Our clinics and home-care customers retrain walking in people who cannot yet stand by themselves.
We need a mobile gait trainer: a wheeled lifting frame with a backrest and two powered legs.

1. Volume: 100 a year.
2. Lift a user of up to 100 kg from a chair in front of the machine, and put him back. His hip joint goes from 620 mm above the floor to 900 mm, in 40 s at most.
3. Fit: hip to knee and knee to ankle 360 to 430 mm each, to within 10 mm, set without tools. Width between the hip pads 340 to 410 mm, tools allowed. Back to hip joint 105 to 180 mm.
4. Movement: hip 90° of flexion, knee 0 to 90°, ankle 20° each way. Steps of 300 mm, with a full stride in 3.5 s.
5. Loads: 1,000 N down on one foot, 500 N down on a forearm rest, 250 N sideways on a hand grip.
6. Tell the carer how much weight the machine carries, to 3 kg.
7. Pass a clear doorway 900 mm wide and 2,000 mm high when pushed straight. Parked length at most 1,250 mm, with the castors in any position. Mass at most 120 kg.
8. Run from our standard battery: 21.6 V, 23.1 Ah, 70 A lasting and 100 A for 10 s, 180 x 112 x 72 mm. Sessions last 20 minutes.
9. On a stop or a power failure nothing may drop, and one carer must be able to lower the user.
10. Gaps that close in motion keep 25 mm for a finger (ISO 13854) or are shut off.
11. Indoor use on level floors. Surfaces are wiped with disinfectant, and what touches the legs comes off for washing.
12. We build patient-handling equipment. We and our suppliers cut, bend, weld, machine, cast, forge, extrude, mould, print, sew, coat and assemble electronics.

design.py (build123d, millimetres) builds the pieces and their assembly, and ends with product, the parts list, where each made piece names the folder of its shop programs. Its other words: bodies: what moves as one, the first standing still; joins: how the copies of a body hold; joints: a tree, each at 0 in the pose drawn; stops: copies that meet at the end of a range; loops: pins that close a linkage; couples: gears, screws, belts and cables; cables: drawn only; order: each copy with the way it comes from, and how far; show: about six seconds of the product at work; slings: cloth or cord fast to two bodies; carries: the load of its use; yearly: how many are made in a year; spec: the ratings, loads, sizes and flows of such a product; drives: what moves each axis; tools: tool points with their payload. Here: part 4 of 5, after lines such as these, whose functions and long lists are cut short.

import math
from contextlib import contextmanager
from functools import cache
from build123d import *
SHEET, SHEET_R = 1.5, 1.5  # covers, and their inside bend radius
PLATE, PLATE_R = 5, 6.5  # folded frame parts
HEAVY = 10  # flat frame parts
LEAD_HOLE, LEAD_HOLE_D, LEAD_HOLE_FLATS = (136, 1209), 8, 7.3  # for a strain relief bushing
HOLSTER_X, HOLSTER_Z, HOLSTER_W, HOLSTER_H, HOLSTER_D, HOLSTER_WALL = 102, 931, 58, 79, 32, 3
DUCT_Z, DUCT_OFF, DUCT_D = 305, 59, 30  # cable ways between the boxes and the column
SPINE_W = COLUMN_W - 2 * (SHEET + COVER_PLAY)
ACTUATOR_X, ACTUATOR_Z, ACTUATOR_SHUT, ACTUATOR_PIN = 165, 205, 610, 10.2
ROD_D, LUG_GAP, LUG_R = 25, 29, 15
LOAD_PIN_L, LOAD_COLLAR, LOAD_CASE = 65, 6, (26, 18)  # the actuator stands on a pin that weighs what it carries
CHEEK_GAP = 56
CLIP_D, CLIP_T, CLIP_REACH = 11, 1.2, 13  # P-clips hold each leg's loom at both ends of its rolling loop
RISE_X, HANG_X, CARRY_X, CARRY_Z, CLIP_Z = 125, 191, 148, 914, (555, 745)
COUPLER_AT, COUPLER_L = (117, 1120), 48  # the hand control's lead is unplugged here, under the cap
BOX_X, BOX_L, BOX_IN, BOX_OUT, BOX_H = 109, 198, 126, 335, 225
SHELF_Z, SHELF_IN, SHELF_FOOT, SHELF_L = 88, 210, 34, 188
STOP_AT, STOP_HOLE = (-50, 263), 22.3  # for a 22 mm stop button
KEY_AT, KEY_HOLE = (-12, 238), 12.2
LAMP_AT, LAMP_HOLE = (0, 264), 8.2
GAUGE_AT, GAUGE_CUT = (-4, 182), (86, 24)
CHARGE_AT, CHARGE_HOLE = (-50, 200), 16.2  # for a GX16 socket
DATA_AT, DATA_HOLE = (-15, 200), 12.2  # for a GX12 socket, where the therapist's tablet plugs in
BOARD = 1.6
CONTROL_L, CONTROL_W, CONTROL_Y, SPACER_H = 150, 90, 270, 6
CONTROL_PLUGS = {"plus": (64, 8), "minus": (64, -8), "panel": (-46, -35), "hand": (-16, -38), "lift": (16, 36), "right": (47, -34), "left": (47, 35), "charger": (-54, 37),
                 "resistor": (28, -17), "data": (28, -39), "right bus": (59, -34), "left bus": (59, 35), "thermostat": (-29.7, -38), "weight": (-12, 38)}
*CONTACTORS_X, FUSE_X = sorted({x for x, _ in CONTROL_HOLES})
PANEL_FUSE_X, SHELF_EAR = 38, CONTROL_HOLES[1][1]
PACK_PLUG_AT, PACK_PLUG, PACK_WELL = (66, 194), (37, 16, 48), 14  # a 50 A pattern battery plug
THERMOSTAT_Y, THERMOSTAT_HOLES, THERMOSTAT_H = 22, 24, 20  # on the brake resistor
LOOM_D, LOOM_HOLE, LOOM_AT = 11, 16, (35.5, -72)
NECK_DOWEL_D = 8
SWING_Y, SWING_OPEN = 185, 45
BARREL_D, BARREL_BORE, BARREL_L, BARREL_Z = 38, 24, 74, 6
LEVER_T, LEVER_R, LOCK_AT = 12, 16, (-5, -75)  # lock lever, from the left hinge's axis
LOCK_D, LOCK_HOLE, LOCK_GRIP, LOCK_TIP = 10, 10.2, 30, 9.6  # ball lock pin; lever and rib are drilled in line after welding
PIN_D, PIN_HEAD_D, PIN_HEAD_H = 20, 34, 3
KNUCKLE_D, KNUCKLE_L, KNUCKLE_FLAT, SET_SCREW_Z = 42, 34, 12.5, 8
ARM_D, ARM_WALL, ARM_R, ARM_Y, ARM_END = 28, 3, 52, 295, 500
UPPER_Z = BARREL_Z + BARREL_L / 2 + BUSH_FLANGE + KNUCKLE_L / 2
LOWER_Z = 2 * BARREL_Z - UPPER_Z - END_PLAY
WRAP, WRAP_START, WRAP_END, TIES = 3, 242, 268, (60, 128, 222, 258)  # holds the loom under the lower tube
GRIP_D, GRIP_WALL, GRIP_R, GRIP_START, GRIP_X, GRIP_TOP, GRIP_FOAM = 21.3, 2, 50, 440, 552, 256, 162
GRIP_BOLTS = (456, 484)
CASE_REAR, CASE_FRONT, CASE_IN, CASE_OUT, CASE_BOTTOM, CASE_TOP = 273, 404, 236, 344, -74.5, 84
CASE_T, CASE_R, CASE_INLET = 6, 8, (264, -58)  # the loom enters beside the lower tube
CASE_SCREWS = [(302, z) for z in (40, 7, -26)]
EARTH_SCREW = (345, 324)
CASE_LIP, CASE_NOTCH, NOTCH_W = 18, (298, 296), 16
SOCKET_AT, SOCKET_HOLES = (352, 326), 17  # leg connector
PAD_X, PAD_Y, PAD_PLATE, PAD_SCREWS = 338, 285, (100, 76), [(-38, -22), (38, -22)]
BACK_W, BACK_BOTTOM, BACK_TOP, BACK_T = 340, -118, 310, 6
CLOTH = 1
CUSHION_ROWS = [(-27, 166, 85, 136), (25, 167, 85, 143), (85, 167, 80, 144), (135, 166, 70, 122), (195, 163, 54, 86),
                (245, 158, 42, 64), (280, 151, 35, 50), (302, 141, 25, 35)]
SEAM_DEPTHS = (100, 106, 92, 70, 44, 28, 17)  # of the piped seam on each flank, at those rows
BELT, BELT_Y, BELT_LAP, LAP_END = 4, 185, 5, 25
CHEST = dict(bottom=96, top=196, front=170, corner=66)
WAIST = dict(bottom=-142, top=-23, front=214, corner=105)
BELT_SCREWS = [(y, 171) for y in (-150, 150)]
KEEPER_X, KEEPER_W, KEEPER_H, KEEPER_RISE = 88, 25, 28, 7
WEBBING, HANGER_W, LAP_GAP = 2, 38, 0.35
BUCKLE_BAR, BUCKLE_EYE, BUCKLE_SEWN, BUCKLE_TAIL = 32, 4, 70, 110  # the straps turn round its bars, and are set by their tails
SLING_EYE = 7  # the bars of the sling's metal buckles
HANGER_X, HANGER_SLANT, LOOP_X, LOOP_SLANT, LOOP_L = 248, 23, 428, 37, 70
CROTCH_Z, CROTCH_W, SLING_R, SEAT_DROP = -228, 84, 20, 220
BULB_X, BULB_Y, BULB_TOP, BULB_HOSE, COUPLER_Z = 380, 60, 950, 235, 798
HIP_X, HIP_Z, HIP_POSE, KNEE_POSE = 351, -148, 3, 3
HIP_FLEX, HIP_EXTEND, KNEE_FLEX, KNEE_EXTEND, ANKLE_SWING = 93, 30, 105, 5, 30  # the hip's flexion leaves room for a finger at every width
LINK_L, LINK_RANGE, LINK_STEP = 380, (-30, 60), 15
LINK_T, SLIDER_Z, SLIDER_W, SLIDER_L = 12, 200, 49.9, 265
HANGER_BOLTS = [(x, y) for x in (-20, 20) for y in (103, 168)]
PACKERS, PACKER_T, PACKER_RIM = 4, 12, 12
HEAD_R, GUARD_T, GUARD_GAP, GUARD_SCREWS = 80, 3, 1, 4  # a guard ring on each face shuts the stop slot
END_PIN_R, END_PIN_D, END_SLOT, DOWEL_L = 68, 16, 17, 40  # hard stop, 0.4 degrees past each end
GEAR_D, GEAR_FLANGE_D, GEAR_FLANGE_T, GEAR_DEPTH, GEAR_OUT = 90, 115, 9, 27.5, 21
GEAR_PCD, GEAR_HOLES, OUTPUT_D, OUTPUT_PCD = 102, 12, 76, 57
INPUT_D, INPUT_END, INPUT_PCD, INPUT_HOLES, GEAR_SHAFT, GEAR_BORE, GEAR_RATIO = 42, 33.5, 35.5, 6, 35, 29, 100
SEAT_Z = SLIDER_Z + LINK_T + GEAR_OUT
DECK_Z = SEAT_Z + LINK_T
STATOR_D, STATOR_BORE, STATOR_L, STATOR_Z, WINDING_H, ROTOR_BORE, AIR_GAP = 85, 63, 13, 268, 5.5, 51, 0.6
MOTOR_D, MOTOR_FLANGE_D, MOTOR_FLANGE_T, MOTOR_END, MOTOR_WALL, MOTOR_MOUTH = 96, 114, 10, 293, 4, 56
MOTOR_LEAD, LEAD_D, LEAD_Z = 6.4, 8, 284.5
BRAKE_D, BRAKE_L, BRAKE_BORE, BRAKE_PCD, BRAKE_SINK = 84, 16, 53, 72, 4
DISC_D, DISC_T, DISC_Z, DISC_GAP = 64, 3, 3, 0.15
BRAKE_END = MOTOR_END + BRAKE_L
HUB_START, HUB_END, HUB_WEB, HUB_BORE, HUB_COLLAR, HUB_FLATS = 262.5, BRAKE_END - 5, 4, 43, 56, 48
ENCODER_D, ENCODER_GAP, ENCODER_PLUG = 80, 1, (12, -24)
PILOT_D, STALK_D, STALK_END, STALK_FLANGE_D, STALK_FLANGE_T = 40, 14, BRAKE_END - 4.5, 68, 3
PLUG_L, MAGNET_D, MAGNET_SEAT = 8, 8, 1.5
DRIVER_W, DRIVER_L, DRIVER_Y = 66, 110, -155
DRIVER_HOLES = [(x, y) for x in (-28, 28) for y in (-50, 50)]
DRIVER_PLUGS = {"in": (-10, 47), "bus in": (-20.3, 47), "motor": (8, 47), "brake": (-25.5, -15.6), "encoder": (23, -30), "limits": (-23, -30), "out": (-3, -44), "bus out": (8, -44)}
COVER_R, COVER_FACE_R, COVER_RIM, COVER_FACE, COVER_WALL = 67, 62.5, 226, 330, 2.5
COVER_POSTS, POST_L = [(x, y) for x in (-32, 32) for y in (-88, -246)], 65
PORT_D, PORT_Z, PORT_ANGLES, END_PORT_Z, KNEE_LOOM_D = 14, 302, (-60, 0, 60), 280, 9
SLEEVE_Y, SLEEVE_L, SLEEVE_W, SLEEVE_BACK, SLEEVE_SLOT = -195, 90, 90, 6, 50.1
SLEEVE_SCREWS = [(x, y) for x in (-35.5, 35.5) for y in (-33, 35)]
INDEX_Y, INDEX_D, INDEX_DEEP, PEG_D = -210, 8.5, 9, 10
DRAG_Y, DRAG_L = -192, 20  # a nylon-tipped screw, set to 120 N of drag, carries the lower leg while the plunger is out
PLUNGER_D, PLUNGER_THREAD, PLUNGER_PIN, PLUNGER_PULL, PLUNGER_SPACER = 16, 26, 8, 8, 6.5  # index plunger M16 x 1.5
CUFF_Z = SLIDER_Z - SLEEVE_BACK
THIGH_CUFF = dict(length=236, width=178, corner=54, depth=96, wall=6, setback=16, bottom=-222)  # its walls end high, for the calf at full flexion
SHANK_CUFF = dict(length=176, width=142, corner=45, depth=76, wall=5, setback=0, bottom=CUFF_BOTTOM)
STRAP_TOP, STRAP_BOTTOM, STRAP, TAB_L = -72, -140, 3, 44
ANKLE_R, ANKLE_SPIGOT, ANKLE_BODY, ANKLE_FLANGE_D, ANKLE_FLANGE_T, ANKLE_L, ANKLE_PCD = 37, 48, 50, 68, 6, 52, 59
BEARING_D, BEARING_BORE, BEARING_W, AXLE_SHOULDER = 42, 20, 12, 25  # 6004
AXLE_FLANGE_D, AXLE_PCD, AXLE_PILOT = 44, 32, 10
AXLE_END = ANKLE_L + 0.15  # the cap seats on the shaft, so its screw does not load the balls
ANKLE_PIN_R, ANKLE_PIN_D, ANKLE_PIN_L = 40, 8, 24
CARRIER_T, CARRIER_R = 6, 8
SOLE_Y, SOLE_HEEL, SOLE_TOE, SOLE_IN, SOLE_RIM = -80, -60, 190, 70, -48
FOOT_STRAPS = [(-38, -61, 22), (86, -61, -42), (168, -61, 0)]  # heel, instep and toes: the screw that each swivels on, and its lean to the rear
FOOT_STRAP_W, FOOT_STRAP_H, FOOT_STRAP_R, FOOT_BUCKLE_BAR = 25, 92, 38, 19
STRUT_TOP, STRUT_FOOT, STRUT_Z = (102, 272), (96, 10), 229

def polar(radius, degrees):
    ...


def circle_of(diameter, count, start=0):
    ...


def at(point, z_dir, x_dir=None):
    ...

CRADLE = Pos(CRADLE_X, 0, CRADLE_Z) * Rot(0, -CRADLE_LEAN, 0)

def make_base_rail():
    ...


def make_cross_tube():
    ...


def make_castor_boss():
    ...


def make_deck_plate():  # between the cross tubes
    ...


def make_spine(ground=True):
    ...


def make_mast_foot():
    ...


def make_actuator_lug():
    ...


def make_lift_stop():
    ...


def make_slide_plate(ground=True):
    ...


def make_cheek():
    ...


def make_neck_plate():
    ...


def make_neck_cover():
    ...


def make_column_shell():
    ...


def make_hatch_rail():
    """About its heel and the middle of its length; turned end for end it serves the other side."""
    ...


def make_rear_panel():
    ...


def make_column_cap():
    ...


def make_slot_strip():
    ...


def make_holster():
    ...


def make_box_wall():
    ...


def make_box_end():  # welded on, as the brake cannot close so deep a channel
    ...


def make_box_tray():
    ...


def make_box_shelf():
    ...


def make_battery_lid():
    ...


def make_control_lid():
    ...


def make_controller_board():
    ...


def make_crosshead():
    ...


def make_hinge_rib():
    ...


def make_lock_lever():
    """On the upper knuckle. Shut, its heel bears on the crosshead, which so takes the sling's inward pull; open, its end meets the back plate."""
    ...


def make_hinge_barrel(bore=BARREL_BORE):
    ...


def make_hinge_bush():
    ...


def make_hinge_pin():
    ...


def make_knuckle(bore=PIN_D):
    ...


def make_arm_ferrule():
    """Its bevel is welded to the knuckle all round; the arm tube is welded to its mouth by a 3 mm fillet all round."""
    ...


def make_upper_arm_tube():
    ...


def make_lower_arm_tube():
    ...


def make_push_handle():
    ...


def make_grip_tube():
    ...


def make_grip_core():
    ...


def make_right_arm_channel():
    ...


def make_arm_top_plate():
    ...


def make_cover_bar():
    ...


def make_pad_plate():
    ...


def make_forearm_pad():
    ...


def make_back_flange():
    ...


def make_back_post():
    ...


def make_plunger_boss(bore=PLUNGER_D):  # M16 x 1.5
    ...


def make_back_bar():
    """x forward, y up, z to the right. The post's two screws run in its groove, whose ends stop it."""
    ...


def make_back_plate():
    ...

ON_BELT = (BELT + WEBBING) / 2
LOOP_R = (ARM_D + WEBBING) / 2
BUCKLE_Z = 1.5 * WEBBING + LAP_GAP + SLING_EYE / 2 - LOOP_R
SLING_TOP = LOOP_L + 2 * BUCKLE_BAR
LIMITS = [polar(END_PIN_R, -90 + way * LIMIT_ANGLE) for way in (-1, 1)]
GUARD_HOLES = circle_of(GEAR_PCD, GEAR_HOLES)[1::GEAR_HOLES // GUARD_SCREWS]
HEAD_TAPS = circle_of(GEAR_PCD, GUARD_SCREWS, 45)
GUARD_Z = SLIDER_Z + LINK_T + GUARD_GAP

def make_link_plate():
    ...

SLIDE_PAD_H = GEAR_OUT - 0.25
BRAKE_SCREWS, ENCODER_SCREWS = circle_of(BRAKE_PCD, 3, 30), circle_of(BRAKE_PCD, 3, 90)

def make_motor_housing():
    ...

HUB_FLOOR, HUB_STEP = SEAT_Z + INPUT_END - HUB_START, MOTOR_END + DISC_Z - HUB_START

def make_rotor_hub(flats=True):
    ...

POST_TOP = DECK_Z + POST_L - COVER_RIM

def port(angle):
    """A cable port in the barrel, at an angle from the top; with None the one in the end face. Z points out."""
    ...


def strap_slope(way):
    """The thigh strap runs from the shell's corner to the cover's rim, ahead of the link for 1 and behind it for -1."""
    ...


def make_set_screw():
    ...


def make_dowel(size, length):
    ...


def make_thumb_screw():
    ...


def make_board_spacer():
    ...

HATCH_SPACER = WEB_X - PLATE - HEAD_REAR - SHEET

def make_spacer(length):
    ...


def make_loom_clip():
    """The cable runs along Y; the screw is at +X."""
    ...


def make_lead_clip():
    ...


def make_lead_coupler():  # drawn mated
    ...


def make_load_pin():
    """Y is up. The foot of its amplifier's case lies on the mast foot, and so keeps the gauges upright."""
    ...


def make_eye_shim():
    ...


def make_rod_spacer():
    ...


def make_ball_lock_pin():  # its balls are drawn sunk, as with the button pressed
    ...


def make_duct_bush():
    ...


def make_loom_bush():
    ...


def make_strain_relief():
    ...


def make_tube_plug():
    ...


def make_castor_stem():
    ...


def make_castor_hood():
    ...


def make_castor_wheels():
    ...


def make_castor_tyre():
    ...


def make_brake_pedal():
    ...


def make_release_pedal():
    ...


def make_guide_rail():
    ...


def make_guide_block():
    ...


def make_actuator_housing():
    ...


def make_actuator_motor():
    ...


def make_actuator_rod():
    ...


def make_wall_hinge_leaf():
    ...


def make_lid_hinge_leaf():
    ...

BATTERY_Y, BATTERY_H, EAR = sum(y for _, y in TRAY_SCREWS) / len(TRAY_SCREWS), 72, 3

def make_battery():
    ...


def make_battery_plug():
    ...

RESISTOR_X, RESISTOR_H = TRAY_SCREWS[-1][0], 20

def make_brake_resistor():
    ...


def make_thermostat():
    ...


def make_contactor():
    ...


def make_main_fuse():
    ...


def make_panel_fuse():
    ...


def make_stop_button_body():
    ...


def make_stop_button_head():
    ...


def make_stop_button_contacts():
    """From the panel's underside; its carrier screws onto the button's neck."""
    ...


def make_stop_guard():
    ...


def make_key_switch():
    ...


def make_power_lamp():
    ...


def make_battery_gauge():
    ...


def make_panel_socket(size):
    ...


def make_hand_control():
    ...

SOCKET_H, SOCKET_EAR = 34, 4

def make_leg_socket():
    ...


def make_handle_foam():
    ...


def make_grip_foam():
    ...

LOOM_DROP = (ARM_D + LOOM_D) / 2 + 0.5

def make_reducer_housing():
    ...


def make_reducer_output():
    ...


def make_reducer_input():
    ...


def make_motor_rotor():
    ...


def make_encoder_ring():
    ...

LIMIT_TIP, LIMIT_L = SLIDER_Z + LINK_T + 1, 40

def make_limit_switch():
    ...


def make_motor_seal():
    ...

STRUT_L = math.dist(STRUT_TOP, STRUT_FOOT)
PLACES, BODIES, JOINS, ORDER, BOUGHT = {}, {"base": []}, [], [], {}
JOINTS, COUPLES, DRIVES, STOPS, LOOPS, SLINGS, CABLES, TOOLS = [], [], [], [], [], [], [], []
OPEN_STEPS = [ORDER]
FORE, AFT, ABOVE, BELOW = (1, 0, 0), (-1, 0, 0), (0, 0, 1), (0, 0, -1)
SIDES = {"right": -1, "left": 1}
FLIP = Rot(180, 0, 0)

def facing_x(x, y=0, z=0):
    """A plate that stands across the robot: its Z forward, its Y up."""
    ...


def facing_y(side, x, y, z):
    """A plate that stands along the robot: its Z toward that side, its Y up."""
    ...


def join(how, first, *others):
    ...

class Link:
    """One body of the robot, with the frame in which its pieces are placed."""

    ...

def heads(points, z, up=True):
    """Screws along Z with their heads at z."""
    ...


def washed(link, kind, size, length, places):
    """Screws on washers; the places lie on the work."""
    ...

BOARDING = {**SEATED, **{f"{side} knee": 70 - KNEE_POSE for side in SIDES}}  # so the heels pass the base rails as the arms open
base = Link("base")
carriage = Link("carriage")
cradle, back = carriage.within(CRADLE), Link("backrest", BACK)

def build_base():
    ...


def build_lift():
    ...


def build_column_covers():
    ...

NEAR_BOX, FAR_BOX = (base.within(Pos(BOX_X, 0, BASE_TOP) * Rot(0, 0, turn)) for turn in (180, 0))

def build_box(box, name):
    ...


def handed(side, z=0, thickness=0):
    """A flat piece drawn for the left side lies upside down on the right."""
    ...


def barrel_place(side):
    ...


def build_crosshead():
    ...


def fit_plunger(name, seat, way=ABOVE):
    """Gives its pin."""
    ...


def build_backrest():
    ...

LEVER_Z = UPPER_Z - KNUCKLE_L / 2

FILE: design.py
def build_arm(name, side):
    arm = Link(f"{name} arm", CRADLE)
    hinge = arm.within(barrel_place(side))
    with arm.group(f"{name} arm", (0, side, 0), 60):
        with arm.group(f"{name} arm weldment", ABOVE, 40):
            channel = arm.put(f"{name.title()} arm channel")
            upper = arm.put("Upper arm tube", handed(side, UPPER_Z), way=AFT, far=250)
            lower = arm.put("Lower arm tube", handed(side, LOWER_Z), way=AFT)
            top = arm.put("Arm top plate", handed(side, CASE_TOP + PLATE / 2), way=ABOVE)
            bar = arm.put("Cover bar", facing_y(-1, 0, side * (CASE_OUT - SHEET - PLATE / 2) + PLATE / 2, 0), way=(0, side, 0))
            join("weld", channel, upper, lower, top, bar)
            for tube, z in ((lower, LOWER_Z), (upper, UPPER_Z)):
                ferrule = hinge.put("Arm ferrule", at((-KNUCKLE_FLAT, 0, z - BARREL_Z), AFT), way=FORE, far=50)
                knuckle = hinge.put("Knuckle", Pos(0, 0, z - BARREL_Z), way=FORE)
                join("weld", ferrule, knuckle, tube)
            lever = arm.put("Lock lever", Pos(0, side * SWING_Y, 0) * handed(side, LEVER_Z, LEVER_T), way=(0, -side, 0))
            join("weld", knuckle, lever)
        join("press", channel, arm.put("Loom bush", facing_x(CASE_REAR, side * CASE_INLET[0], CASE_INLET[1]) * FLIP, far=20))
        top_face = CASE_TOP + PLATE
        with arm.group(f"{name} forearm rest", ABOVE, 40):
            plate = arm.put("Pad plate", Pos(PAD_X, side * PAD_Y, 0) * handed(side, top_face, PLATE))
            join("glue", plate, arm.put("Forearm pad", Pos(PAD_X, side * PAD_Y, top_face)))
        arm.screws("Cap", 5, 10, heads([(PAD_X + x, side * (PAD_Y + y)) for x, y in PAD_SCREWS], CASE_TOP, False))
        with arm.group(f"{name} grip", FORE, 80):  # its screws draw it against the arm tube's outer wall
            y = side * (ARM_Y + ARM_D / 2 - ARM_WALL - GRIP_D / 2)
            grip = arm.put("Grip tube", facing_y(-1, 0, y, UPPER_Z))
            join("weld", grip, arm.put("Grip core", at((GRIP_START, y, UPPER_Z), FORE, (0, side, 0)), way=AFT, far=60))
        arm.screws("Button", 6, 16, [facing_y(side, x, side * (ARM_Y + ARM_D / 2), UPPER_Z) for x in GRIP_BOLTS])
        join("glue", grip, arm.put("Grip foam", Pos(GRIP_X, y, GRIP_FOAM), far=110))
    hinge.put("Hinge pin", far=160)
    hinge.put("Set screw", *[at(((PIN_D - 0.04) / 2 + 10, 0, z + SET_SCREW_Z - BARREL_Z), FORE) for z in (UPPER_Z, LOWER_Z)], far=12)
    seat = LOCK_AT[0], side * (SWING_Y + LOCK_AT[1]), LEVER_Z + LEVER_T
    lock, pull = Link(f"{name} lock pin", CRADLE), LOCK_GRIP + LOCK_TIP + 1
    pin = lock.put("Ball lock pin", Pos(*seat) * Rot(0, 0, 90), far=50)
    cradle.joint(f"{name} arm lock", "slide", lock, seat, ABOVE, range=[0, pull], comes_out=True)
    cradle.joint(f"{name} arm", "hinge", arm, (0, side * SWING_Y, BARREL_Z), (0, 0, side), range=[0, SWING_OPEN], holds_by=[pin, lever], after={f"{name} arm lock": pull, **BOARDING})
    STOPS.extend({"joint": f"{name} arm", "at": end, "between": [lever, stop]} for end, stop in ((0, CROSSHEAD), (SWING_OPEN, BACK_PLATE)))

    socket = arm.within(Pos(SOCKET_AT[0], side * SOCKET_AT[1], CASE_TOP) * FLIP)
    inlet = socket.put("Leg socket", far=180)
    socket.screws("Cap", 4, 8, heads([(-SOCKET_HOLES, 0), (SOCKET_HOLES, 0)], SOCKET_EAR), far=180)
    used = (CASE_IN - SLIDER_Z - LINK_T) // PACKER_T
    for k in range(used):
        arm.put("Hip packer", facing_y(-side, HIP_X, side * (CASE_IN - k * PACKER_T), HIP_Z))
    with arm.group(f"{name} leg", [(0, 0, -10), (400, 0, 0)], 0):
        build_leg(name, side, arm)
    for k in range(PACKERS - used):
        arm.put("Hip packer", facing_y(side, HIP_X, side * (CASE_IN + CASE_T + k * PACKER_T), HIP_Z), far=110)
    arm.screws("Sunk", 8, 80, [facing_y(-side, HIP_X + x, side * SLIDER_Z, HIP_Z + y) for x, y in HANGER_BOLTS])
    arm.put("Lock nut M8", *[facing_y(side, HIP_X + x, side * (CASE_IN + CASE_T + (PACKERS - used) * PACKER_T), HIP_Z + y) for x, y in HANGER_BOLTS], far=20)
    # The plug is held by its threaded ring
    join("press", inlet, arm.put("Leg plug", Pos(SOCKET_AT[0], side * SOCKET_AT[1], CASE_TOP - SOCKET_H) * FLIP, way=[(0, 0, -15), (0, side * 120, 0)]))
    with arm.group(f"{name} side cover", (0, side, 0), 130):
        cover = arm.put(f"{name.title()} side cover", facing_y(-1, 0, side * CASE_OUT, 0))
        join("snap", cover, arm.put("Notch grommet", Pos(CASE_NOTCH[0], side * CASE_NOTCH[1], CASE_BOTTOM), far=10))
        arm.screws("Button", 4, 10, heads([(EARTH_SCREW[0], side * EARTH_SCREW[1])], CASE_BOTTOM - SHEET, False))
        arm.put("Lock nut M4", Pos(EARTH_SCREW[0], side * EARTH_SCREW[1], CASE_BOTTOM), far=15)
    washed(arm, "Button", 5, 10, [facing_y(side, x, side * CASE_OUT, z) for x, z in CASE_SCREWS])
    wrap = arm.put(f"{name.title()} loom wrap", Pos(0, 0, LOWER_Z), way="wound")
    join("tie", wrap, *arm.put("Cable tie", *[at((x, side * ARM_Y, LOWER_Z), (-side, 0, 0), (0, -side, 0)) for x in TIES], way="tied"))
    return arm, upper


def build_drive(name, upper, link, way, turn, bushes):
    """A drive rides on the link that it moves; its output belongs to the link above, whose frame has the same origin."""
    rotor = Link(f"{name} rotor", link.frame)
    plate = link.put("Link plate", Pos(0, 0, SEAT_Z))
    join("press", plate, *[link.put(piece, Pos(0, y, DECK_Z - DOWEL_L), far=50) for piece, y in (("Stop dowel", -END_PIN_R), ("Slider peg", SLEEVE_Y))])
    link.put("Limit switch", *heads(LIMITS, LIMIT_TIP))
    for z, up in ((DECK_Z, True), (SEAT_Z, False)):
        link.put("Panel nut M8", *[place * Rot(0, 0, 90) for place in heads(LIMITS, z, up)])
    seat = Pos(0, 0, SEAT_Z) * FLIP
    case, output, shaft = link.place("Reducer housing", seat) + upper.place("Reducer output", seat) + rotor.place("Reducer input", seat)
    link.step([case, output, shaft], BELOW, 50)
    with link.group(f"{name} rotor", ABOVE, 30):
        hub = rotor.put("Rotor hub", Pos(0, 0, HUB_START))
        magnets = rotor.put("Motor rotor", Pos(0, 0, STATOR_Z))
        join("glue", hub, magnets, rotor.put("Encoder ring", Pos(0, 0, HUB_END)))
    rotor.screws("Cap", 3, 8, heads(circle_of(INPUT_PCD, INPUT_HOLES), HUB_START + HUB_FLOOR + HUB_WEB))
    link.put("Motor seal", Pos(0, 0, DECK_Z + 1), far=50)
    with link.group(f"{name} stator", ABOVE, 55):
        housing = link.put("Motor housing", Pos(0, 0, DECK_Z))
        stator, windings = link.place("Motor stator", Pos(0, 0, STATOR_Z)) + link.place("Motor windings", Pos(0, 0, STATOR_Z))
        link.step([stator, windings], BELOW, 50)
        join("glue", housing, stator)
        join("press", housing, link.put("Motor lead bush", at((0, -MOTOR_D / 2, LEAD_Z), (0, -1, 0)), far=10))
    link.screws("Cap", 4, 30, heads([hole for hole in circle_of(GEAR_PCD, GEAR_HOLES) if hole not in GUARD_HOLES], SEAT_Z - GEAR_FLANGE_T, False))
    link.put("Guard spacer", *heads(GUARD_HOLES, SEAT_Z - GEAR_FLANGE_T, False))
    link.put("Outer guard", Pos(0, 0, GUARD_Z), way=BELOW)
    link.screws("Sunk", 4, 40, heads(GUARD_HOLES, GUARD_Z, False))
    link.step(link.place("Brake body", Pos(0, 0, MOTOR_END)) + rotor.place("Brake disc", Pos(0, 0, MOTOR_END + DISC_Z)), ABOVE, 30)
    link.screws("Cap", 3, 16, heads(BRAKE_SCREWS, BRAKE_END - BRAKE_SINK))
    link.put("Encoder head", Pos(0, 0, BRAKE_END))
    link.screws("Cap", 3, 6, heads(ENCODER_SCREWS, BRAKE_END + BOARD))
    holes = [(x, DRIVER_Y + y) for x, y in DRIVER_HOLES]
    link.put("Board spacer", *heads(holes, DECK_Z))
    link.put("Driver board", Pos(0, DRIVER_Y, DECK_Z + SPACER_H))
    link.screws("Cap", 3, 16, heads(holes, DECK_Z + SPACER_H + BOARD))
    with link.group(f"{name} cover", ABOVE, 80):
        shell = link.within(Pos(0, 0, COVER_RIM))
        cover = shell.put("Joint cover")
        join("press", cover, *shell.put("Cover insert", *heads(COVER_POSTS, POST_TOP, False), far=12))  # they are melted in
        link.put("Cover standoff", *heads(COVER_POSTS, DECK_Z), way=BELOW, far=90)
        for angle in (*PORT_ANGLES, None):
            how, fitting = ("press", bushes[angle]) if angle in bushes else ("snap", "Port plug")
            join(how, cover, shell.put(fitting, port(angle), far=12))
    link.screws("Cap", 4, 20, heads(COVER_POSTS, SEAT_Z, False))
    upper.joint(name, "hinge", link, (0, 0, SEAT_Z - GEAR_OUT / 2), (0, 0, way), range=turn[:2])
    link.joint(f"{name} rotor", "hinge", rotor, (0, 0, STATOR_Z), (0, 0, way))
    COUPLES.append({"follows": f"{name} rotor", "drive": name, "ratio": GEAR_RATIO, "between": [shaft, output], "unit": True})
    # 90 N m is the motor's 1.4 N m x 100 x 65%, under the reducer's 108 on average; the driver ends at 150, under its repeated peak of 157.
    # Without power the brake's 1.5 N m holds 150 N m at the joint.
    DRIVES.append({"joint": name, "by": [stator, magnets], "rated": 90, "peak": 150, "speed": turn[2], "brake": True})


def fit_output(name, upper, piece, place):
    """The link above is clamped between the reducer's output and the encoder shaft's flange."""
    upper.put("Pilot ring", Pos(0, 0, SLIDER_Z + PLUG_L), way=BELOW)
    link = upper.put(piece, place, way=BELOW)
    with upper.group(f"{name} encoder shaft", BELOW, 100):
        shaft = upper.put("Encoder shaft", Pos(0, 0, SLIDER_Z))
        join("glue", shaft, upper.put("Encoder magnet", Pos(0, 0, STALK_END)))
    upper.screws("Cap", 4, 20, heads(circle_of(OUTPUT_PCD, GEAR_HOLES), SLIDER_Z - STALK_FLANGE_T, False))
    guard = upper.put("Inner guard", Pos(0, 0, SLIDER_Z - GUARD_T), way=BELOW)
    upper.screws("Sunk", 4, 10, heads(HEAD_TAPS, SLIDER_Z - GUARD_T, False))
    join("glue", guard, upper.put("Joint pad", Pos(0, 0, SLIDER_Z - GUARD_T) * FLIP))  # it holds by hook and loop
    return link


def cuff_frame(link, ahead, size):
    return link.within(at((-ahead * size["setback"], 0, CUFF_Z), (0, 1, 0), AFT))


def fit_guide(name, link, inner, slider, knob, ahead, piece, size):
    """The guide shuts the slider in; the peg in the slider's slot ends its travel. Gives the cuff's shell, which the same screws hold."""
    link.put("Link guide", Pos(0, SLEEVE_Y, CUFF_Z), way=BELOW, far=50)
    shell = cuff_frame(link, ahead, size).put(piece, way=(0, -1, 0))
    link.screws("Sunk", 6, 55, heads([(x, SLEEVE_Y + y) for x, y in SLEEVE_SCREWS], CUFF_Z - size["wall"], False))
    seat = link.within(at((knob * (SLEEVE_W / 2 + PLUNGER_SPACER), INDEX_Y, SLIDER_Z + LINK_T / 2), (knob, 0, 0), (0, 1, 0)))
    seat.put("Plunger spacer", Pos(0, 0, -PLUNGER_SPACER))
    lock = fit_plunger(name, seat)
    link.joint(f"{name} length", "slide", inner, (0, SLEEVE_Y, SLIDER_Z + LINK_T / 2), (0, -1, 0), range=list(LINK_RANGE), holds_by=[lock, slider], after={f"{name} lock": PLUNGER_PULL})
    return shell


def fit_thigh_strap(link, ahead, shell):
    """It is turned upside down for the right leg."""
    middle = (STRAP_TOP + STRAP_BOTTOM) / 2
    band = link.within(at((0, middle, CUFF_Z), (0, -ahead, 0), (ahead, 0, 0)) * Pos(0, 0, -middle))
    inner, outer = (Vector(x, y, middle) for x, y in strap_slope(1))
    along = (outer - inner).normalized()
    out = along.cross(Vector(ABOVE))
    strap = band.put("Thigh strap", way="tied")
    join("glue", shell, strap)
    join("sew", strap, band.put("Strap tab", at(outer - along * (TAB_L / 2 + 6) + out * STRAP / 2, out, along), far=10))


LEGS = {}
USER_KG, LEG_KG = 100, 4.5  # at the sole, 4.5 asks of the hip what a 6 kg shank and foot do; the sling carries the rest


def build_leg(name, side, arm):
    ahead, outward = -side, facing_y(side, 0, 0, 0)
    hip_frame = CRADLE * Pos(HIP_X, 0, HIP_Z)
    thigh_frame = hip_frame * Rot(0, -HIP_POSE, 0)
    knee_frame = thigh_frame * Pos(0, 0, -LINK_L)
    shank_frame = knee_frame * Rot(0, KNEE_POSE, 0)
    hip, thigh = Link(arm.body, hip_frame * outward), Link(f"{name} thigh", thigh_frame * outward)
    knee, shank = Link(f"{name} thigh slider", knee_frame * outward), Link(f"{name} shank", shank_frame * outward)
    ankle = Link(f"{name} shank slider", shank.frame * Pos(0, -LINK_L, 0))
    flat = Pos(0, 0, SLIDER_Z) if side < 0 else Pos(0, 0, SLIDER_Z + LINK_T) * Rot(0, 180, 0)
    LEGS[name] = hip, thigh, knee, shank

    build_drive(f"{name} hip", hip, thigh, ahead, [-HIP_EXTEND - HIP_POSE, HIP_FLEX - HIP_POSE, 90], {ahead * 60: "Port bush", None: "Knee port bush"})
    fit_output(f"{name} hip", hip, "Hip hanger", flat)
    thigh.put("Slide pad", Pos(0, SLEEVE_Y, SEAT_Z - SLIDE_PAD_H), way=BELOW)
    with thigh.group(f"{name} lower leg", (0, 0, -1), 150):
        build_drive(f"{name} knee", knee, shank, -ahead, [-KNEE_EXTEND - KNEE_POSE, KNEE_FLEX - KNEE_POSE, 125], {0: "Knee port bush"})
        thigh_slider = fit_output(f"{name} knee", knee, "Thigh slider", flat)
        shank.put("Slide pad", Pos(0, SLEEVE_Y, SEAT_Z - SLIDE_PAD_H), way=BELOW)
        with shank.group(f"{name} ankle", BELOW, 150):
            shank_slider = build_ankle(name, ankle, ahead, flat)
        shank_shell = fit_guide(f"{name} shank", shank, ankle, shank_slider, -ahead, ahead, "Shank shell", SHANK_CUFF)
    thigh_shell = fit_guide(f"{name} thigh", thigh, knee, thigh_slider, ahead, ahead, "Thigh shell", THIGH_CUFF)
    thigh.put("Drag screw", at((-ahead * SLIDER_W / 2, DRAG_Y, SLIDER_Z + LINK_T / 2), (-ahead, 0, 0)), far=25)
    # Cuffs and strap hold to the shells by hook and loop, so they come off for washing
    for link, shell, piece, size in ((thigh, thigh_shell, "Thigh cuff", THIGH_CUFF), (shank, shank_shell, "Shank cuff", SHANK_CUFF)):
        join("glue", shell, cuff_frame(link, ahead, size).put(piece, way="opened"))
    fit_thigh_strap(thigh, ahead, thigh_shell)


def build_ankle(name, ankle, ahead, flat):
    foot = Link(f"{name} foot", ankle.frame)
    slider = ankle.put("Shank slider", flat)
    dowel = ankle.put("Ankle dowel", Pos(0, ANKLE_PIN_R, SLIDER_Z + LINK_T - ANKLE_PIN_L))
    join("press", slider, dowel)
    housing = ankle.put("Ankle housing", Pos(0, 0, SLIDER_Z))
    ankle.screws("Cap", 4, 16, heads(circle_of(ANKLE_PCD, 4, 45), SLIDER_Z + LINK_T + ANKLE_FLANGE_T))
    for z, way in ((0, BELOW), (ANKLE_L - BEARING_W, ABOVE)):
        rings = ankle.place("Bearing outer ring", Pos(0, 0, SLIDER_Z + z)) + foot.place("Bearing inner ring", Pos(0, 0, SLIDER_Z + z))
        ankle.step(rings, way, 20)
    foot.put("Ankle shaft", Pos(0, 0, SLIDER_Z), way=BELOW, far=50)
    foot.put("Ankle cap", Pos(0, 0, SLIDER_Z + AXLE_END))
    foot.screws("Cap", 6, 12, heads([(0, 0)], SLIDER_Z + AXLE_END + 4))
    carrier = foot.put(f"{name.title()} foot carrier", way=BELOW)
    washed(foot, "Button", 5, 12, heads(circle_of(AXLE_PCD, 4, 45), CUFF_Z - CARRIER_T, False))
    top, eye = ((ahead * x, y) for x, y in (STRUT_TOP, STRUT_FOOT))
    foot.put("Strut standoff", Pos(*eye, CUFF_Z))
    foot.screws("Button", 6, 16, heads([eye], CUFF_Z - CARRIER_T, False))
    ankle.put("Strut washer", Pos(*top, SLIDER_Z + LINK_T))
    frame = ankle.frame * Pos(*top, STRUT_Z) * Rot(0, 0, math.degrees(math.atan2(eye[0] - top[0], top[1] - eye[1])))
    casing, rod = Link(f"{name} strut", frame), Link(f"{name} strut rod", frame)
    strut = casing.place("Strut casing") + rod.place("Strut rod")
    ankle.step(strut, ABOVE, 40)
    ankle.put("Long shoulder screw", Pos(*top, STRUT_Z + 15), far=45)
    foot.put("Short shoulder screw", Pos(*eye, STRUT_Z + 5), far=25)
    middle = (CUFF_Z + SOLE_IN) / 2
    for piece, y, way in (("Sole pad", SOLE_Y, 1), ("Outsole", SOLE_Y - CARRIER_T, -1)):
        join("glue", carrier, foot.put(piece, at((ahead * (SOLE_HEEL + SOLE_TOE) / 2, y, middle), (0, way, 0), FORE), far=20))
    for x, y, lean in FOOT_STRAPS:
        arch = foot.within(Pos(ahead * x, y, middle) * Rot(0, 0, 90 + ahead * lean) * Rot(90, 0, 0))
        straps = arch.put("Foot strap", Location(), FLIP, way="opened")
        for z in (CUFF_Z + WEBBING, SOLE_IN - WEBBING):
            washed(foot, "Button", 4, 8, heads([(ahead * x, y)], z, z > middle))
        fit_buckle(arch, "Foot buckle", FOOT_STRAP_H, straps)
    ankle.joint(f"{name} ankle", "hinge", foot, (0, 0, SLIDER_Z + ANKLE_L / 2), (0, 0, ahead), range=[-ANKLE_SWING, ANKLE_SWING], holds_by=strut)
    ankle.joint(f"{name} strut pivot", "hinge", casing, (*top, STRUT_Z), ABOVE, range=[-8, 8])
    casing.joint(f"{name} strut stroke", "slide", rod, (0, -STRUT_L / 2, 0), (0, 1, 0), range=[-52, 52])
    LOOPS.append({"between": [rod.body, foot.body], "at": foot.point(*eye, STRUT_Z), "axis": foot.way(*ABOVE)})
    STOPS.extend({"joint": f"{name} ankle", "at": way * ANKLE_SWING, "between": [carrier, dowel]} for way in (-1, 1))
    TOOLS.append({"on": carrier, "at": foot.point(ahead * 50, SOLE_Y, middle), "payload_kg": LEG_KG})
    return slider


def fit_buckle(link, piece, front, straps):
    """Between a pair of cinch straps."""
    buckle = link.place(piece, facing_x(front + (BUCKLE_EYE + WEBBING) / 2))
    OPEN_STEPS[-1].append({"put": buckle, "along": straps[0]})
    join("tie", *buckle, *straps)


def hang_sling(arm, tube, side, piece, x, slant, cloth):
    frame = CRADLE * at((x, side * ARM_Y, UPPER_Z), Vector(0, side, 0).rotate(Axis.X, -side * slant), Vector(BELOW).rotate(Axis.X, -side * slant))
    upper, lower = Link(arm.body, frame), Link(carriage.body, frame)
    loop = upper.put(piece, way="tied")
    slider, buckle = upper.place("Strap slider", Pos(2 * LOOP_R, 0, BUCKLE_Z + (SLING_EYE + WEBBING) / 2 + LAP_GAP)) + upper.place("Sling buckle", Pos(LOOP_L + BUCKLE_BAR, 0, BUCKLE_Z))
    OPEN_STEPS[-1].extend({"put": [fitting], "along": loop} for fitting in (slider, buckle))
    join("tie", loop, tube, slider, buckle)
    strap = lower.put("Buckle strap", Pos(SLING_TOP, 0, BUCKLE_Z), way="threaded")
    join("sew", strap, cloth)
    SLINGS.append([strap, carriage.body, arm.body])


def build_harness(plate, arms):
    front = at((BACK_T, 0, 0), ABOVE, (0, -1, 0))
    with back.group("cushion", FORE, 60):
        cushion = back.put("Back cushion", front)
        join("glue", cushion, back.put("Cushion cover", front, way="opened"))
    pad = back.put("Air pad", way=FORE, far=60)
    join("glue", plate, cushion, pad)
    for side in (-1, 1):
        hose = Link(back.body, Pos(BULB_X, side * BULB_Y, 0))
        bulb, coupler = hose.place("Hand bulb", Pos(0, 0, BULB_TOP)) + hose.place("Hose coupler", Pos(0, 0, COUPLER_Z))
        hose.step([bulb, coupler], BELOW, 30)
        join("glue", pad, bulb)  # the hose is pushed on the pad's nipple
    belts = {}
    for name, size in (("Chest", CHEST), ("Waist", WAIST)):
        belts[name] = back.put(f"{name} belt", way="tied")
        join("glue", plate, belts[name])  # it runs behind the plate, where hook and loop keeps it at its height
        girth = back.within(Pos(0, 0, (size["bottom"] + size["top"]) / 2))
        straps = girth.put(f"{name} strap", Location(), FLIP, way="opened")
        join("sew", belts[name], *straps)
        fit_buckle(girth, "Buckle", size["front"] + ON_BELT, straps)
    back.put("Thumb screw", *[facing_x(-BELT, y, z) * FLIP for y, z in BELT_SCREWS], far=10)
    join("sew", belts["Chest"], back.put("Belt keeper", Pos(KEEPER_X, -BELT_Y, CHEST["top"]), way=ABOVE))
    sling = cradle.put("Seat sling", way="tied")
    groin = cradle.put("Groin strap", way="tied")
    join("sew", sling, groin)
    for side, (arm, tube) in arms.items():
        hang_sling(arm, tube, side, "Sling hanger", HANGER_X, HANGER_SLANT, sling)
        hang_sling(arm, tube, side, "Front loop", LOOP_X, LOOP_SLANT, groin)
    TOOLS.append({"on": sling, "at": cradle.point(HIP_X, 0, CROTCH_Z), "payload_kg": USER_KG - 2 * LEG_KG})
    return sling


build_base()
build_lift()
build_column_covers()
NEAR_LID, FAR_LID = build_box(NEAR_BOX, "battery"), build_box(FAR_BOX, "control")
CROSSHEAD, BACK_PLATE = build_crosshead(), build_backrest()
ARMS = {side: build_arm(name, side) for name, side in SIDES.items()}
SEAT = build_harness(BACK_PLATE, ARMS)


# ---------------------------------------------------------------- cables where they run under covers

def run(link, *points):
    """Points of a cable on one body, each as x, y, z and the way it runs there."""
    return [[link.body, link.point(*p[:3]), link.way(*Vector(*p[3:]).normalized())] for p in points]


def cable(d, finish, *runs):
    CABLES.append({"d": d, "finish": finish, "through": [point for part in runs for point in part]})


BLACK_LEAD, RED_LEAD, GREY_LEAD = "black rubber", "#c0281e plastic", "#d8d8d6 plastic"
CONTROL_TOP, DRIVER_TOP = SHELF_Z + SPACER_H + BOARD, DECK_Z + SPACER_H + BOARD


def at_controller(plug, way, shift=0):
    x, y = CONTROL_PLUGS[plug]
    return run(FAR_BOX, (x + shift, CONTROL_Y + y, CONTROL_TOP, 0, 0, way))


def at_driver(link, plug, way, shift=0):
    x, y = DRIVER_PLUGS[plug]
    return run(link, (x + shift, DRIVER_Y + y, DRIVER_TOP, 0, 0, way))


def duct(front, dx, dz, *ys):
    """Through the boxes' bushes, in the order of ys."""
    return run(base, *[(BOX_X + front * DUCT_OFF + dx, y, DUCT_Z + dz, 0, math.copysign(1, ys[-1] - ys[0]), 0) for y in ys])

def wire_boxes():
    fuse, relay, pack, stop = SHELF_Z + 30, SHELF_Z + 56, SHEET + BATTERY_H - PACK_WELL + PACK_PLUG[2], BOX_H - SHEET - 45
    across, (last, first), (x, y) = (-145, -112, 112, 145), CONTACTORS_X, PACK_PLUG_AT
    cable(6.5, RED_LEAD, run(NEAR_BOX, (x + 8, y, pack, *ABOVE), (FUSE_X + 3, 225, fuse + 26, 0, 1, 0.1), (FUSE_X, CONTROL_Y - 14, fuse, *BELOW)))
    cable(6.5, RED_LEAD, run(NEAR_BOX, (FUSE_X, CONTROL_Y + 14, fuse, *ABOVE), (40, CONTROL_Y + 14, relay, *AFT), (first, CONTROL_Y + 14, relay - 3, *AFT)))
    cable(6.5, RED_LEAD, run(NEAR_BOX, (first, CONTROL_Y - 14, relay - 3, -1, 0.3, 0), (last, CONTROL_Y + 14, relay - 3, -1, 0.3, 0)))
    cable(6.5, RED_LEAD, run(NEAR_BOX, (last, CONTROL_Y - 14, relay, *ABOVE), (-62, 228, relay + 22, 0.3, -1, 0), (10, 195, 150, 1, -0.2, -0.2)), duct(-1, 4, 4, *across),
          run(FAR_BOX, (-44, 200, 142, 0.6, 1, 0.2), (24, 262, 152, 1, 0.5, 0)), at_controller("plus", -1))
    cable(6.5, BLACK_LEAD, run(NEAR_BOX, (x - 8, y, pack, *ABOVE), (x - 5, y - 22, pack + 19, 0.1, -1, 0)), duct(-1, -4, -4, *across), run(FAR_BOX, (-50, 204, 130, 0.6, 1, 0.2), (16, 260, 142, 1, 0.3, 0)), at_controller("minus", -1))
    cable(3, RED_LEAD, run(NEAR_BOX, (FUSE_X - 11, CONTROL_Y + 14, SHELF_Z + 14, *AFT), (PANEL_FUSE_X + 8, CONTROL_Y + 14, SHELF_Z + 10, *AFT)))
    upper, lower = (25, 255, -42), (82, 232, 172)  # the panel's loom parts under the lid and over the shelf; between them it twists along the hinge
    cable(6, GREY_LEAD, run(NEAR_LID, (*upper, -0.2, 1, 0), (20, 292, -28, 0, 1, 0.3), (46, 318, -23, *FORE)), run(NEAR_BOX, (64, 318, 200, *FORE), (88, 292, 192, 0, -1, -0.3), (*lower, -0.2, -1, -0.4)), duct(-1, -4, 4, *across),
          run(FAR_BOX, (-60, 200, 142, 0.1, 1, 0)), at_controller("panel", -1))
    coils = (36, 226, 126)
    cable(4, GREY_LEAD, run(NEAR_BOX, (*lower, -1, -0.2, -0.2), (*coils, -0.6, 0, -1)))
    for link, fork, ends in ((NEAR_LID, upper, [(STOP_AT[0] + 15, STOP_AT[1], -38, *AFT), (*KEY_AT, -24, *ABOVE), (*LAMP_AT, -14, *ABOVE), (*GAUGE_AT, -16, *ABOVE)]),
                             (NEAR_BOX, coils, [*[(x + 10, CONTROL_Y - 28, SHELF_Z + 24, -0.6, 1, 0) for x in CONTACTORS_X], (PANEL_FUSE_X, CONTROL_Y - 14, SHELF_Z + 26, *BELOW)])):
        for end in ends:
            cable(2.5, GREY_LEAD, run(link, (*fork, *(Vector(*end[:3]) - Vector(*fork) - Vector(*end[3:]) * 15)), end))
    cable(5, BLACK_LEAD, run(FAR_LID, (*CHARGE_AT, -14, *BELOW), (-30, 240, -40, 0.5, 1, 0), (-12, 290, -28, 0, 1, 0.2), (-36, 318, -22, *AFT)), run(FAR_BOX, (-56, 318, 200, *AFT), (-78, 312, 172, *BELOW)), at_controller("charger", -1))
    cable(4, GREY_LEAD, run(FAR_LID, (*DATA_AT, -14, *BELOW), (0, 240, -36, 0.3, 1, 0), (12, 292, -28, 0, 1, 0.2), (36, 318, -22, *FORE)),
          run(FAR_BOX, (60, 318, 200, *FORE), (86, 290, 186, 0, -1, -0.4), (70, 240, 176, -1, -0.5, -0.1)), at_controller("data", -1))
    cable(5, RED_LEAD, at_controller("resistor", 1), run(FAR_BOX, (16, 222, 128, -0.2, -1, 0), (12, 196, 92, *BELOW), (28, 200, 56, 0.3, 0.2, -1), (RESISTOR_X, 204, SHEET + RESISTOR_H, *BELOW)))
    for way in (-1, 1):
        cable(2, GREY_LEAD, at_controller("thermostat", 1, -way * 1.25), run(FAR_BOX, (-28 - way * 1.25, 214, 114, 0, -1, 0), (-24 - way * 1.25, 198, 92, 0.2, 0, -1), (8 - way, 234 + way, 62, 1, 1, -0.1),
                                                                           (RESISTOR_X, BATTERY_Y + THERMOSTAT_Y + way * 4.5, SHEET + RESISTOR_H + THERMOSTAT_H, *BELOW)))
    cable(4, GREY_LEAD, at_controller("weight", 1), run(FAR_BOX, (-6, 280, 124, 0.2, -1, 0), (38, 180, 119, 0.6, -1, 0)), duct(1, -6, -8, 145, 112),
          run(base, (ACTUATOR_X, LUG_GAP / 2 + HEAVY + LOAD_COLLAR + LOAD_CASE[1] / 2, ACTUATOR_Z + 10, *BELOW)))
    cable(6, BLACK_LEAD, at_controller("lift", 1), run(FAR_BOX, (20, 268, 166, 0.1, -1, 0), (34, 204, 128, 0.5, -1, -0.4), (57, 168, 124, 0.2, -1, 0)), duct(1, 0, -5.2, 145, 112), run(base, (ACTUATOR_X - 46, 23, 320, 0, -1, 0)))
    (x, z), (wall, level) = LEAD_HOLE, (PLATE + CLIP_T + CLIP_D / 2 - SPINE_W / 2, COUPLER_AT[1])
    cable(4, BLACK_LEAD, at_controller("hand", 1), run(FAR_BOX, (20, 208, 111, 1, -0.6, 0), (62, 176, 114, 0.3, -1, 0.2)), duct(1, 6, -8, 145, 112),
          run(base, (192, 40, 296, 0, -1, 0), (192, -50, 284, 0, -1, 0), (140, -92, 300, -1, -0.3, 0.8), (x - 26, -110, 420, *ABOVE), (x - 26, -110, level - 110, *ABOVE), (COUPLER_AT[0], wall, level - COUPLER_L / 2, *ABOVE)))
    cable(4, BLACK_LEAD, run(base, (COUPLER_AT[0], wall, level + COUPLER_L / 2, *ABOVE), (x - 3, -103, z - 16, 0.3, 0, 1),
              (x, -118, z, 0, -1, 0), (x, -130, z, 0, -1, 0), (133, -147, 1188, *BELOW), (134, -142, 1100, *BELOW), (140, -140, 1020, 0.2, 0, -1), (166, -138, 925, *BELOW), (152, -136, 842, *BELOW),
              (140, -136, 785, -1, 0, -0.6), (73, -136, 770, -1, 0, -0.1), (20, -136, 763, -1, 0, 0.2), (3, -136, 830, -0.2, 0, 1), (-14, -136, 902, *ABOVE), (5, -138, 1002, 0.3, 0, 1),
              (40, -140, 1066, 1, 0, 0.7), (84, -142, 1076, 1, 0, -0.2), (HOLSTER_X, -142, HOLSTER_Z + 117, *BELOW)))


def wire_drive(link, angle):
    """Gives the end of the loom, whose sheath stops in the port: its supply pairs and its bus pair pass round the brake."""
    inlet = Plane(Pos(0, 0, COVER_RIM) * port(angle))
    inward, way = -inlet.z_dir, math.copysign(1, angle)
    start, first, last = inlet.origin + inward * 4.2, 90 + angle + way * 14, 90 + way * 128
    for d, finish, lift, plug, shift in ((4.6, BLACK_LEAD, -2.4, "in", 2.85), (4.6, RED_LEAD, 2.4, "in", -2.85), (2.5, GREY_LEAD, 6.6, "bus in", 0)):
        turns = [(*polar(BRAKE_D / 2 + 5, a), PORT_Z + lift, *polar(1, a + way * 90), 0) for a in (first, (first + last) / 2, last)]
        cable(d, finish, run(link, (*start + Vector(0, 0, min(lift, 4)), *inward), *turns, (DRIVER_PLUGS[plug][0] + shift, -82, PORT_Z + lift - 2, 0, -1, -0.2)), at_driver(link, plug, -1, shift))
    cable(MOTOR_LEAD, RED_LEAD, run(link, (0, 2.2 - STATOR_D / 2, LEAD_Z, 0, -1, 0), (0, -MOTOR_D / 2 - 4, LEAD_Z, 0, -1, 0), (6, -84, LEAD_Z - 2, 0.1, -1, -0.2)), at_driver(link, "motor", -1))
    cable(2.5, RED_LEAD, run(link, (0, -BRAKE_D / 2, MOTOR_END + 3, 0, -1, 0), (1, -72, MOTOR_END - 1, 0, -1, 0), (0, -120, 288, -0.1, -1, 0), (-20, -158, 274, -0.5, -0.8, -0.6)), at_driver(link, "brake", -1))
    x, y = ENCODER_PLUG
    cable(3, GREY_LEAD, run(link, (x, y - 3, BRAKE_END + BOARD + 2, 0, -1, 0), (x + 3, -70, BRAKE_END + 4, 0.1, -1, 0), (23, -140, PORT_Z, 0, -1, -0.3)), at_driver(link, "encoder", -1))
    for k, (x, y) in enumerate(LIMITS):
        cable(2.5, BLACK_LEAD, run(link, (x, y, LIMIT_TIP + LIMIT_L, *ABOVE), (-25 + 42 * k, y - 18, 272, 0, -1, 0), (-26 + 38 * k, -120, 278, -0.1 * k, -1, 0), (-27 + 12 * k, -166, 282, 0, -1, 0)),
              at_driver(link, "limits", -1, 3 * k - 1.5))
    return run(link, (*inlet.origin - inward * 3, *inward), (*start, *inward))


def wire_leg(name, side):
    hip, thigh, knee, shank = LEGS[name]
    arm, ahead, y, low = ARMS[side][0], -side, side * LOOM_AT[0], LOWER_Z - LOOM_DROP
    x, y0 = CONTROL_PLUGS[name]
    fork = run(FAR_BOX, (x + 2 - 2 * side, CONTROL_Y + y0 - 5, CONTROL_TOP + 24 + 4 * side, 0.15 - 0.15 * side, 0.15 * side - 0.5, 1))  # the sheath ends here, and the supply pairs and the bus pair part
    cable(7, RED_LEAD, at_controller(name, 1), fork)
    cable(2.5, GREY_LEAD, at_controller(f"{name} bus", 1), fork)
    start = fork + run(FAR_BOX, *[(48, 258, 160, 0, -1, 0)] * (side > 0), (DUCT_OFF - side * 6, 190, 135, 0, -1, 0)) + duct(1, -side * 5.7, 4.5, 145, 112)
    wall, cheek = side * (SPINE_W / 2 - PLATE - CLIP_T - CLIP_D / 2), side * (CHEEK_GAP / 2 + HEAVY + CLIP_T + CLIP_D / 2)
    rise = run(base, (150, 76, 346, -0.4, -0.1, 1)) if side > 0 else run(base, (192, 50, 312, 0, -1, 0.1), (192, -40, 335, 0, -1, 0.4))
    over, under, top = (HANG_X - RISE_X) / 2, Vector(CARRY_X - HANG_X, cheek - wall) / 2, CLIP_Z[1] + 10
    loop = run(base, (RISE_X, wall, 460, *ABOVE), (RISE_X, wall, top, *ABOVE), (RISE_X + over, wall, top + over, *FORE), (HANG_X, wall, top, *BELOW),  # it rolls from here, for the whole stroke
               (HANG_X, wall, 560, *BELOW), (HANG_X + under.X, wall + under.Y, 560 - under.length, *under), (CARRY_X, cheek, 560, *ABOVE))
    slide = run(carriage, (CARRY_X, cheek, 880, *ABOVE), (CARRY_X, cheek, CARRY_Z + 10, *ABOVE), (178, cheek - side, 955, 1, -side * 0.1, 0), (206, y + side * 2, 956, 1, -side * 0.1, 0))  # out through the slot
    head = run(cradle, (-41, y, LOOM_AT[1], *FORE), (-28, y, LOOM_AT[1], *FORE), (5, y + side * 33, LOOM_AT[1], 0, side, 0))
    inlet, (x, y) = (side * CASE_INLET[0], CASE_INLET[1]), SOCKET_AT
    along = run(arm, (0, side * 170, low - 4, 0, side, 0), (0, side * 220, low - 4, 0, side, 0), (0, side * (ARM_Y - ARM_R), low, 0, side, 0), (ARM_R, side * ARM_Y, low, *FORE), (220, side * ARM_Y, low, *FORE),
                (248, side * 279, low + 3, 0.6, -side, 0.4), (CASE_REAR + 3, *inlet, *FORE), (CASE_REAR + 7, *inlet, *FORE), (313, side * 289, -36, 0, side * 0.75, 0.66),
                (x - 46, side * (y - 6), 22, 0, side * 0.2, 1), (x - 12, side * y, CASE_TOP - 26, *FORE))
    cable(LOOM_D, GREY_LEAD, start, rise, loop, slide, head, along)
    drop = run(arm, (x, side * y, CASE_TOP - SOCKET_H - 40, *BELOW), (CASE_NOTCH[0], side * CASE_NOTCH[1], CASE_BOTTOM + 2, *BELOW), (CASE_NOTCH[0], side * CASE_NOTCH[1], CASE_BOTTOM - 4, *BELOW))
    slack = run(hip, (-ahead * 78, 32, 262, -ahead * 0.6, -0.1, -1), (-ahead * 128, 46, 266, -ahead * 0.3, 0.5, 1), (-ahead * 100, 54, 305, ahead, -0.3, 0.1))  # enough for full flexion
    cable(LOOM_D, BLACK_LEAD, drop, slack, wire_drive(thigh, ahead * 60))
    end = Plane(Pos(0, 0, COVER_RIM) * port(None)).origin
    fork = run(thigh, (0, end.Y + 26, end.Z, 0, -1, 0))
    cable(6, RED_LEAD, at_driver(thigh, "out", 1), fork)
    cable(2.5, GREY_LEAD, at_driver(thigh, "bus out", 1), fork)
    cable(KNEE_LOOM_D, BLACK_LEAD, fork, run(thigh, (0, end.Y - 3, end.Z, 0, -1, 0)),
          run(knee, (ahead * 31, 94, 282, ahead, 0, 0), (ahead * 61, 117, 291, ahead * 0.1, 1, 0.4), (ahead * 41, 136, 329, -ahead, -0.2, 0.4), (ahead * 8, 104, 319, -ahead * 0.4, -1, -0.7)), wire_drive(shank, 0))


wire_boxes()
for leg in SIDES.items():
    wire_leg(*leg)
for flank in (-1, 1):  # piping in the cushion cover's seams
    seam = [Vector(BACK_T + depth, flank * (half - 0.053 * depth + 2 * CLOTH), z) for depth, (z, half, *_) in zip(SEAM_DEPTHS, CUSHION_ROWS)]
    cable(2, "#3c3d42 fabric", run(back, *[(*point, *(after - before)) for before, point, after in zip(seam[:1] + seam, seam, seam[1:] + seam[-1:])]))
cable(5, BLACK_LEAD, run(Link(back.body), (BULB_X + 8, 0, 930, 0.2, 0, -1), (425, -40, 850, 1, -0.5, -1), (455, -70, 778, 1, -0.6, 0), (476, -90, 815, 0, 0, 1), (476, -90, 880, 0, 0, 1)))  # hose of the hand bulb


def copies(name, piece):
    return [place * piece for place in PLACES[name]]


if __name__ == "__main__":
    assembly = Compound(children=[
        *copies("Base rail", make_base_rail()),  # Base rail
        *copies("Cross tube", make_cross_tube()),  # Cross tube
        *copies("Deck plate", make_deck_plate()),  # Deck plate
        *copies("Castor boss", make_castor_boss()),  # Castor boss
        *copies("Tube plug", make_tube_plug()),  # Tube plug
        *copies("Castor stem", make_castor_stem()),  # Castor stem
        *copies("Castor hood", make_castor_hood()),  # Castor hood
        *copies("Castor wheels", make_castor_wheels()),  # Castor wheels
        *copies("Castor tyre", make_castor_tyre()),  # Castor tyre
        *copies("Brake pedal", make_brake_pedal()),  # Brake pedal
        *copies("Release pedal", make_release_pedal()),  # Release pedal
        *copies("Mast foot", make_mast_foot()),  # Mast foot
        *copies("Spine", make_spine()),  # Spine
        *copies("Actuator lug", make_actuator_lug()),  # Actuator lug
        *copies("Lift stop", make_lift_stop()),  # Lift stop
        *copies("Loom clip", make_loom_clip()),  # Loom clip
        *copies("Guide rail", make_guide_rail()),  # Guide rail
        *copies("Guide block", make_guide_block()),  # Guide block
        *copies("Slide plate", make_slide_plate()),  # Slide plate
        *copies("Cheek", make_cheek()),  # Cheek
        *copies("Neck plate", make_neck_plate()),  # Neck plate
        *copies("Neck dowel", make_dowel(NECK_DOWEL_D, 2 * HEAVY)),  # Neck dowel
        *copies("Actuator housing", make_actuator_housing()),  # Actuator housing
        *copies("Actuator motor", make_actuator_motor()),  # Actuator motor
        *copies("Actuator rod", make_actuator_rod()),  # Actuator rod
        *copies("Rod spacer", make_rod_spacer()),  # Rod spacer
        *copies("Load pin", make_load_pin()),  # Load pin
        *copies("Eye shim", make_eye_shim()),  # Eye shim
        *copies("Lead coupler", make_lead_coupler()),  # Lead coupler
        *copies("Slot strip", make_slot_strip()),  # Slot strip
        *copies("Column shell", make_column_shell()),  # Column shell
        *copies("Hatch rail", make_hatch_rail()),  # Hatch rail
        *copies("Rear panel", make_rear_panel()),  # Rear panel
        *copies("Hatch spacer", make_spacer(HATCH_SPACER)),  # Hatch spacer
        *copies("Column cap", make_column_cap()),  # Column cap
        *copies("Lead clip", make_lead_clip()),  # Lead clip
        *copies("Strain relief", make_strain_relief()),  # Strain relief
        *copies("Holster", make_holster()),  # Holster
        *copies("Hand control", make_hand_control()),  # Hand control
        *copies("Box tray", make_box_tray()),  # Box tray
        *copies("Box wall", make_box_wall()),  # Box wall
        *copies("Box end", make_box_end()),  # Box end
        *copies("Battery", make_battery()),  # Battery
        *copies("Battery plug", make_battery_plug()),  # Battery plug
        *copies("Brake resistor", make_brake_resistor()),  # Brake resistor
        *copies("Thermostat", make_thermostat()),  # Thermostat
        *copies("Duct bush", make_duct_bush()),  # Duct bush
        *copies("Box shelf", make_box_shelf()),  # Box shelf
        *copies("Contactor", make_contactor()),  # Contactor
        *copies("Panel fuse", make_panel_fuse()),  # Panel fuse
        *copies("Main fuse", make_main_fuse()),  # Main fuse
        *copies("Battery lid", make_battery_lid()),  # Battery lid
        *copies("Stop guard", make_stop_guard()),  # Stop guard
        *copies("Stop button body", make_stop_button_body()),  # Stop button body
        *copies("Stop button head", make_stop_button_head()),  # Stop button head
        *copies("Stop button contacts", make_stop_button_contacts()),  # Stop button contacts
        *copies("Key switch", make_key_switch()),  # Key switch
        *copies("Power lamp", make_power_lamp()),  # Power lamp
        *copies("Battery gauge", make_battery_gauge()),  # Battery gauge
        *copies("Wall hinge leaf", make_wall_hinge_leaf()),  # Wall hinge leaf
        *copies("Lid hinge leaf", make_lid_hinge_leaf()),  # Lid hinge leaf
        *copies("Thumb screw", make_thumb_screw()),  # Thumb screw
        *copies("Board spacer", make_board_spacer()),  # Board spacer
        *copies("Controller board", make_controller_board()),  # Controller board
        *copies("Control lid", make_control_lid()),  # Control lid
        *copies("Charger socket", make_panel_socket(16)),  # Charger socket
        *copies("Data socket", make_panel_socket(12)),  # Data socket
        *copies("Crosshead", make_crosshead()),  # Crosshead
        *copies("Hinge rib", make_hinge_rib()),  # Hinge rib
        *copies("Hinge barrel", make_hinge_barrel()),  # Hinge barrel
        *copies("Push handle", make_push_handle()),  # Push handle
        *copies("Neck cover", make_neck_cover()),  # Neck cover
        *copies("Back flange", make_back_flange()),  # Back flange
        *copies("Back post", make_back_post()),  # Back post
        *copies("Plunger boss", make_plunger_boss()),  # Plunger boss
        *copies("Back bar", make_back_bar()),  # Back bar
        *copies("Back plate", make_back_plate()),  # Back plate
        *copies("Hinge bush", make_hinge_bush()),  # Hinge bush
        *copies("Handle foam", make_handle_foam()),  # Handle foam
        *copies("Loom bush", make_loom_bush()),  # Loom bush
        *copies("Right arm channel", make_right_arm_channel()),  # Right arm channel
        *copies("Upper arm tube", make_upper_arm_tube()),  # Upper arm tube
        *copies("Lower arm tube", make_lower_arm_tube()),  # Lower arm tube
        *copies("Arm top plate", make_arm_top_plate()),  # Arm top plate
        *copies("Cover bar", make_cover_bar()),  # Cover bar
        *copies("Arm ferrule", make_arm_ferrule()),  # Arm ferrule
        *copies("Knuckle", make_knuckle()),  # Knuckle
        *copies("Lock lever", make_lock_lever()),  # Lock lever
        *copies("Pad plate", make_pad_plate()),  # Pad plate
        *copies("Forearm pad", make_forearm_pad()),  # Forearm pad
        *copies("Grip tube", make_grip_tube()),  # Grip tube
        *copies("Grip core", make_grip_core()),  # Grip core
        *copies("Grip foam", make_grip_foam()),  # Grip foam
        *copies("Hinge pin", make_hinge_pin()),  # Hinge pin
        *copies("Set screw", make_set_screw()),  # Set screw
        *copies("Ball lock pin", make_ball_lock_pin()),  # Ball lock pin
        *copies("Leg socket", make_leg_socket()),  # Leg socket
        *copies("Link plate", make_link_plate()),  # Link plate
        *copies("Stop dowel", make_dowel(END_PIN_D, DOWEL_L)),  # Stop dowel
        *copies("Slider peg", make_dowel(PEG_D, DOWEL_L)),  # Slider peg
        *copies("Limit switch", make_limit_switch()),  # Limit switch
        *copies("Reducer housing", make_reducer_housing()),  # Reducer housing
        *copies("Reducer output", make_reducer_output()),  # Reducer output
        *copies("Reducer input", make_reducer_input()),  # Reducer input
        *copies("Rotor hub", make_rotor_hub()),  # Rotor hub
        *copies("Motor rotor", make_motor_rotor()),  # Motor rotor
        *copies("Encoder ring", make_encoder_ring()),  # Encoder ring
        *copies("Motor seal", make_motor_seal()),  # Motor seal
        *copies("Motor housing", make_motor_housing()),  # Motor housing
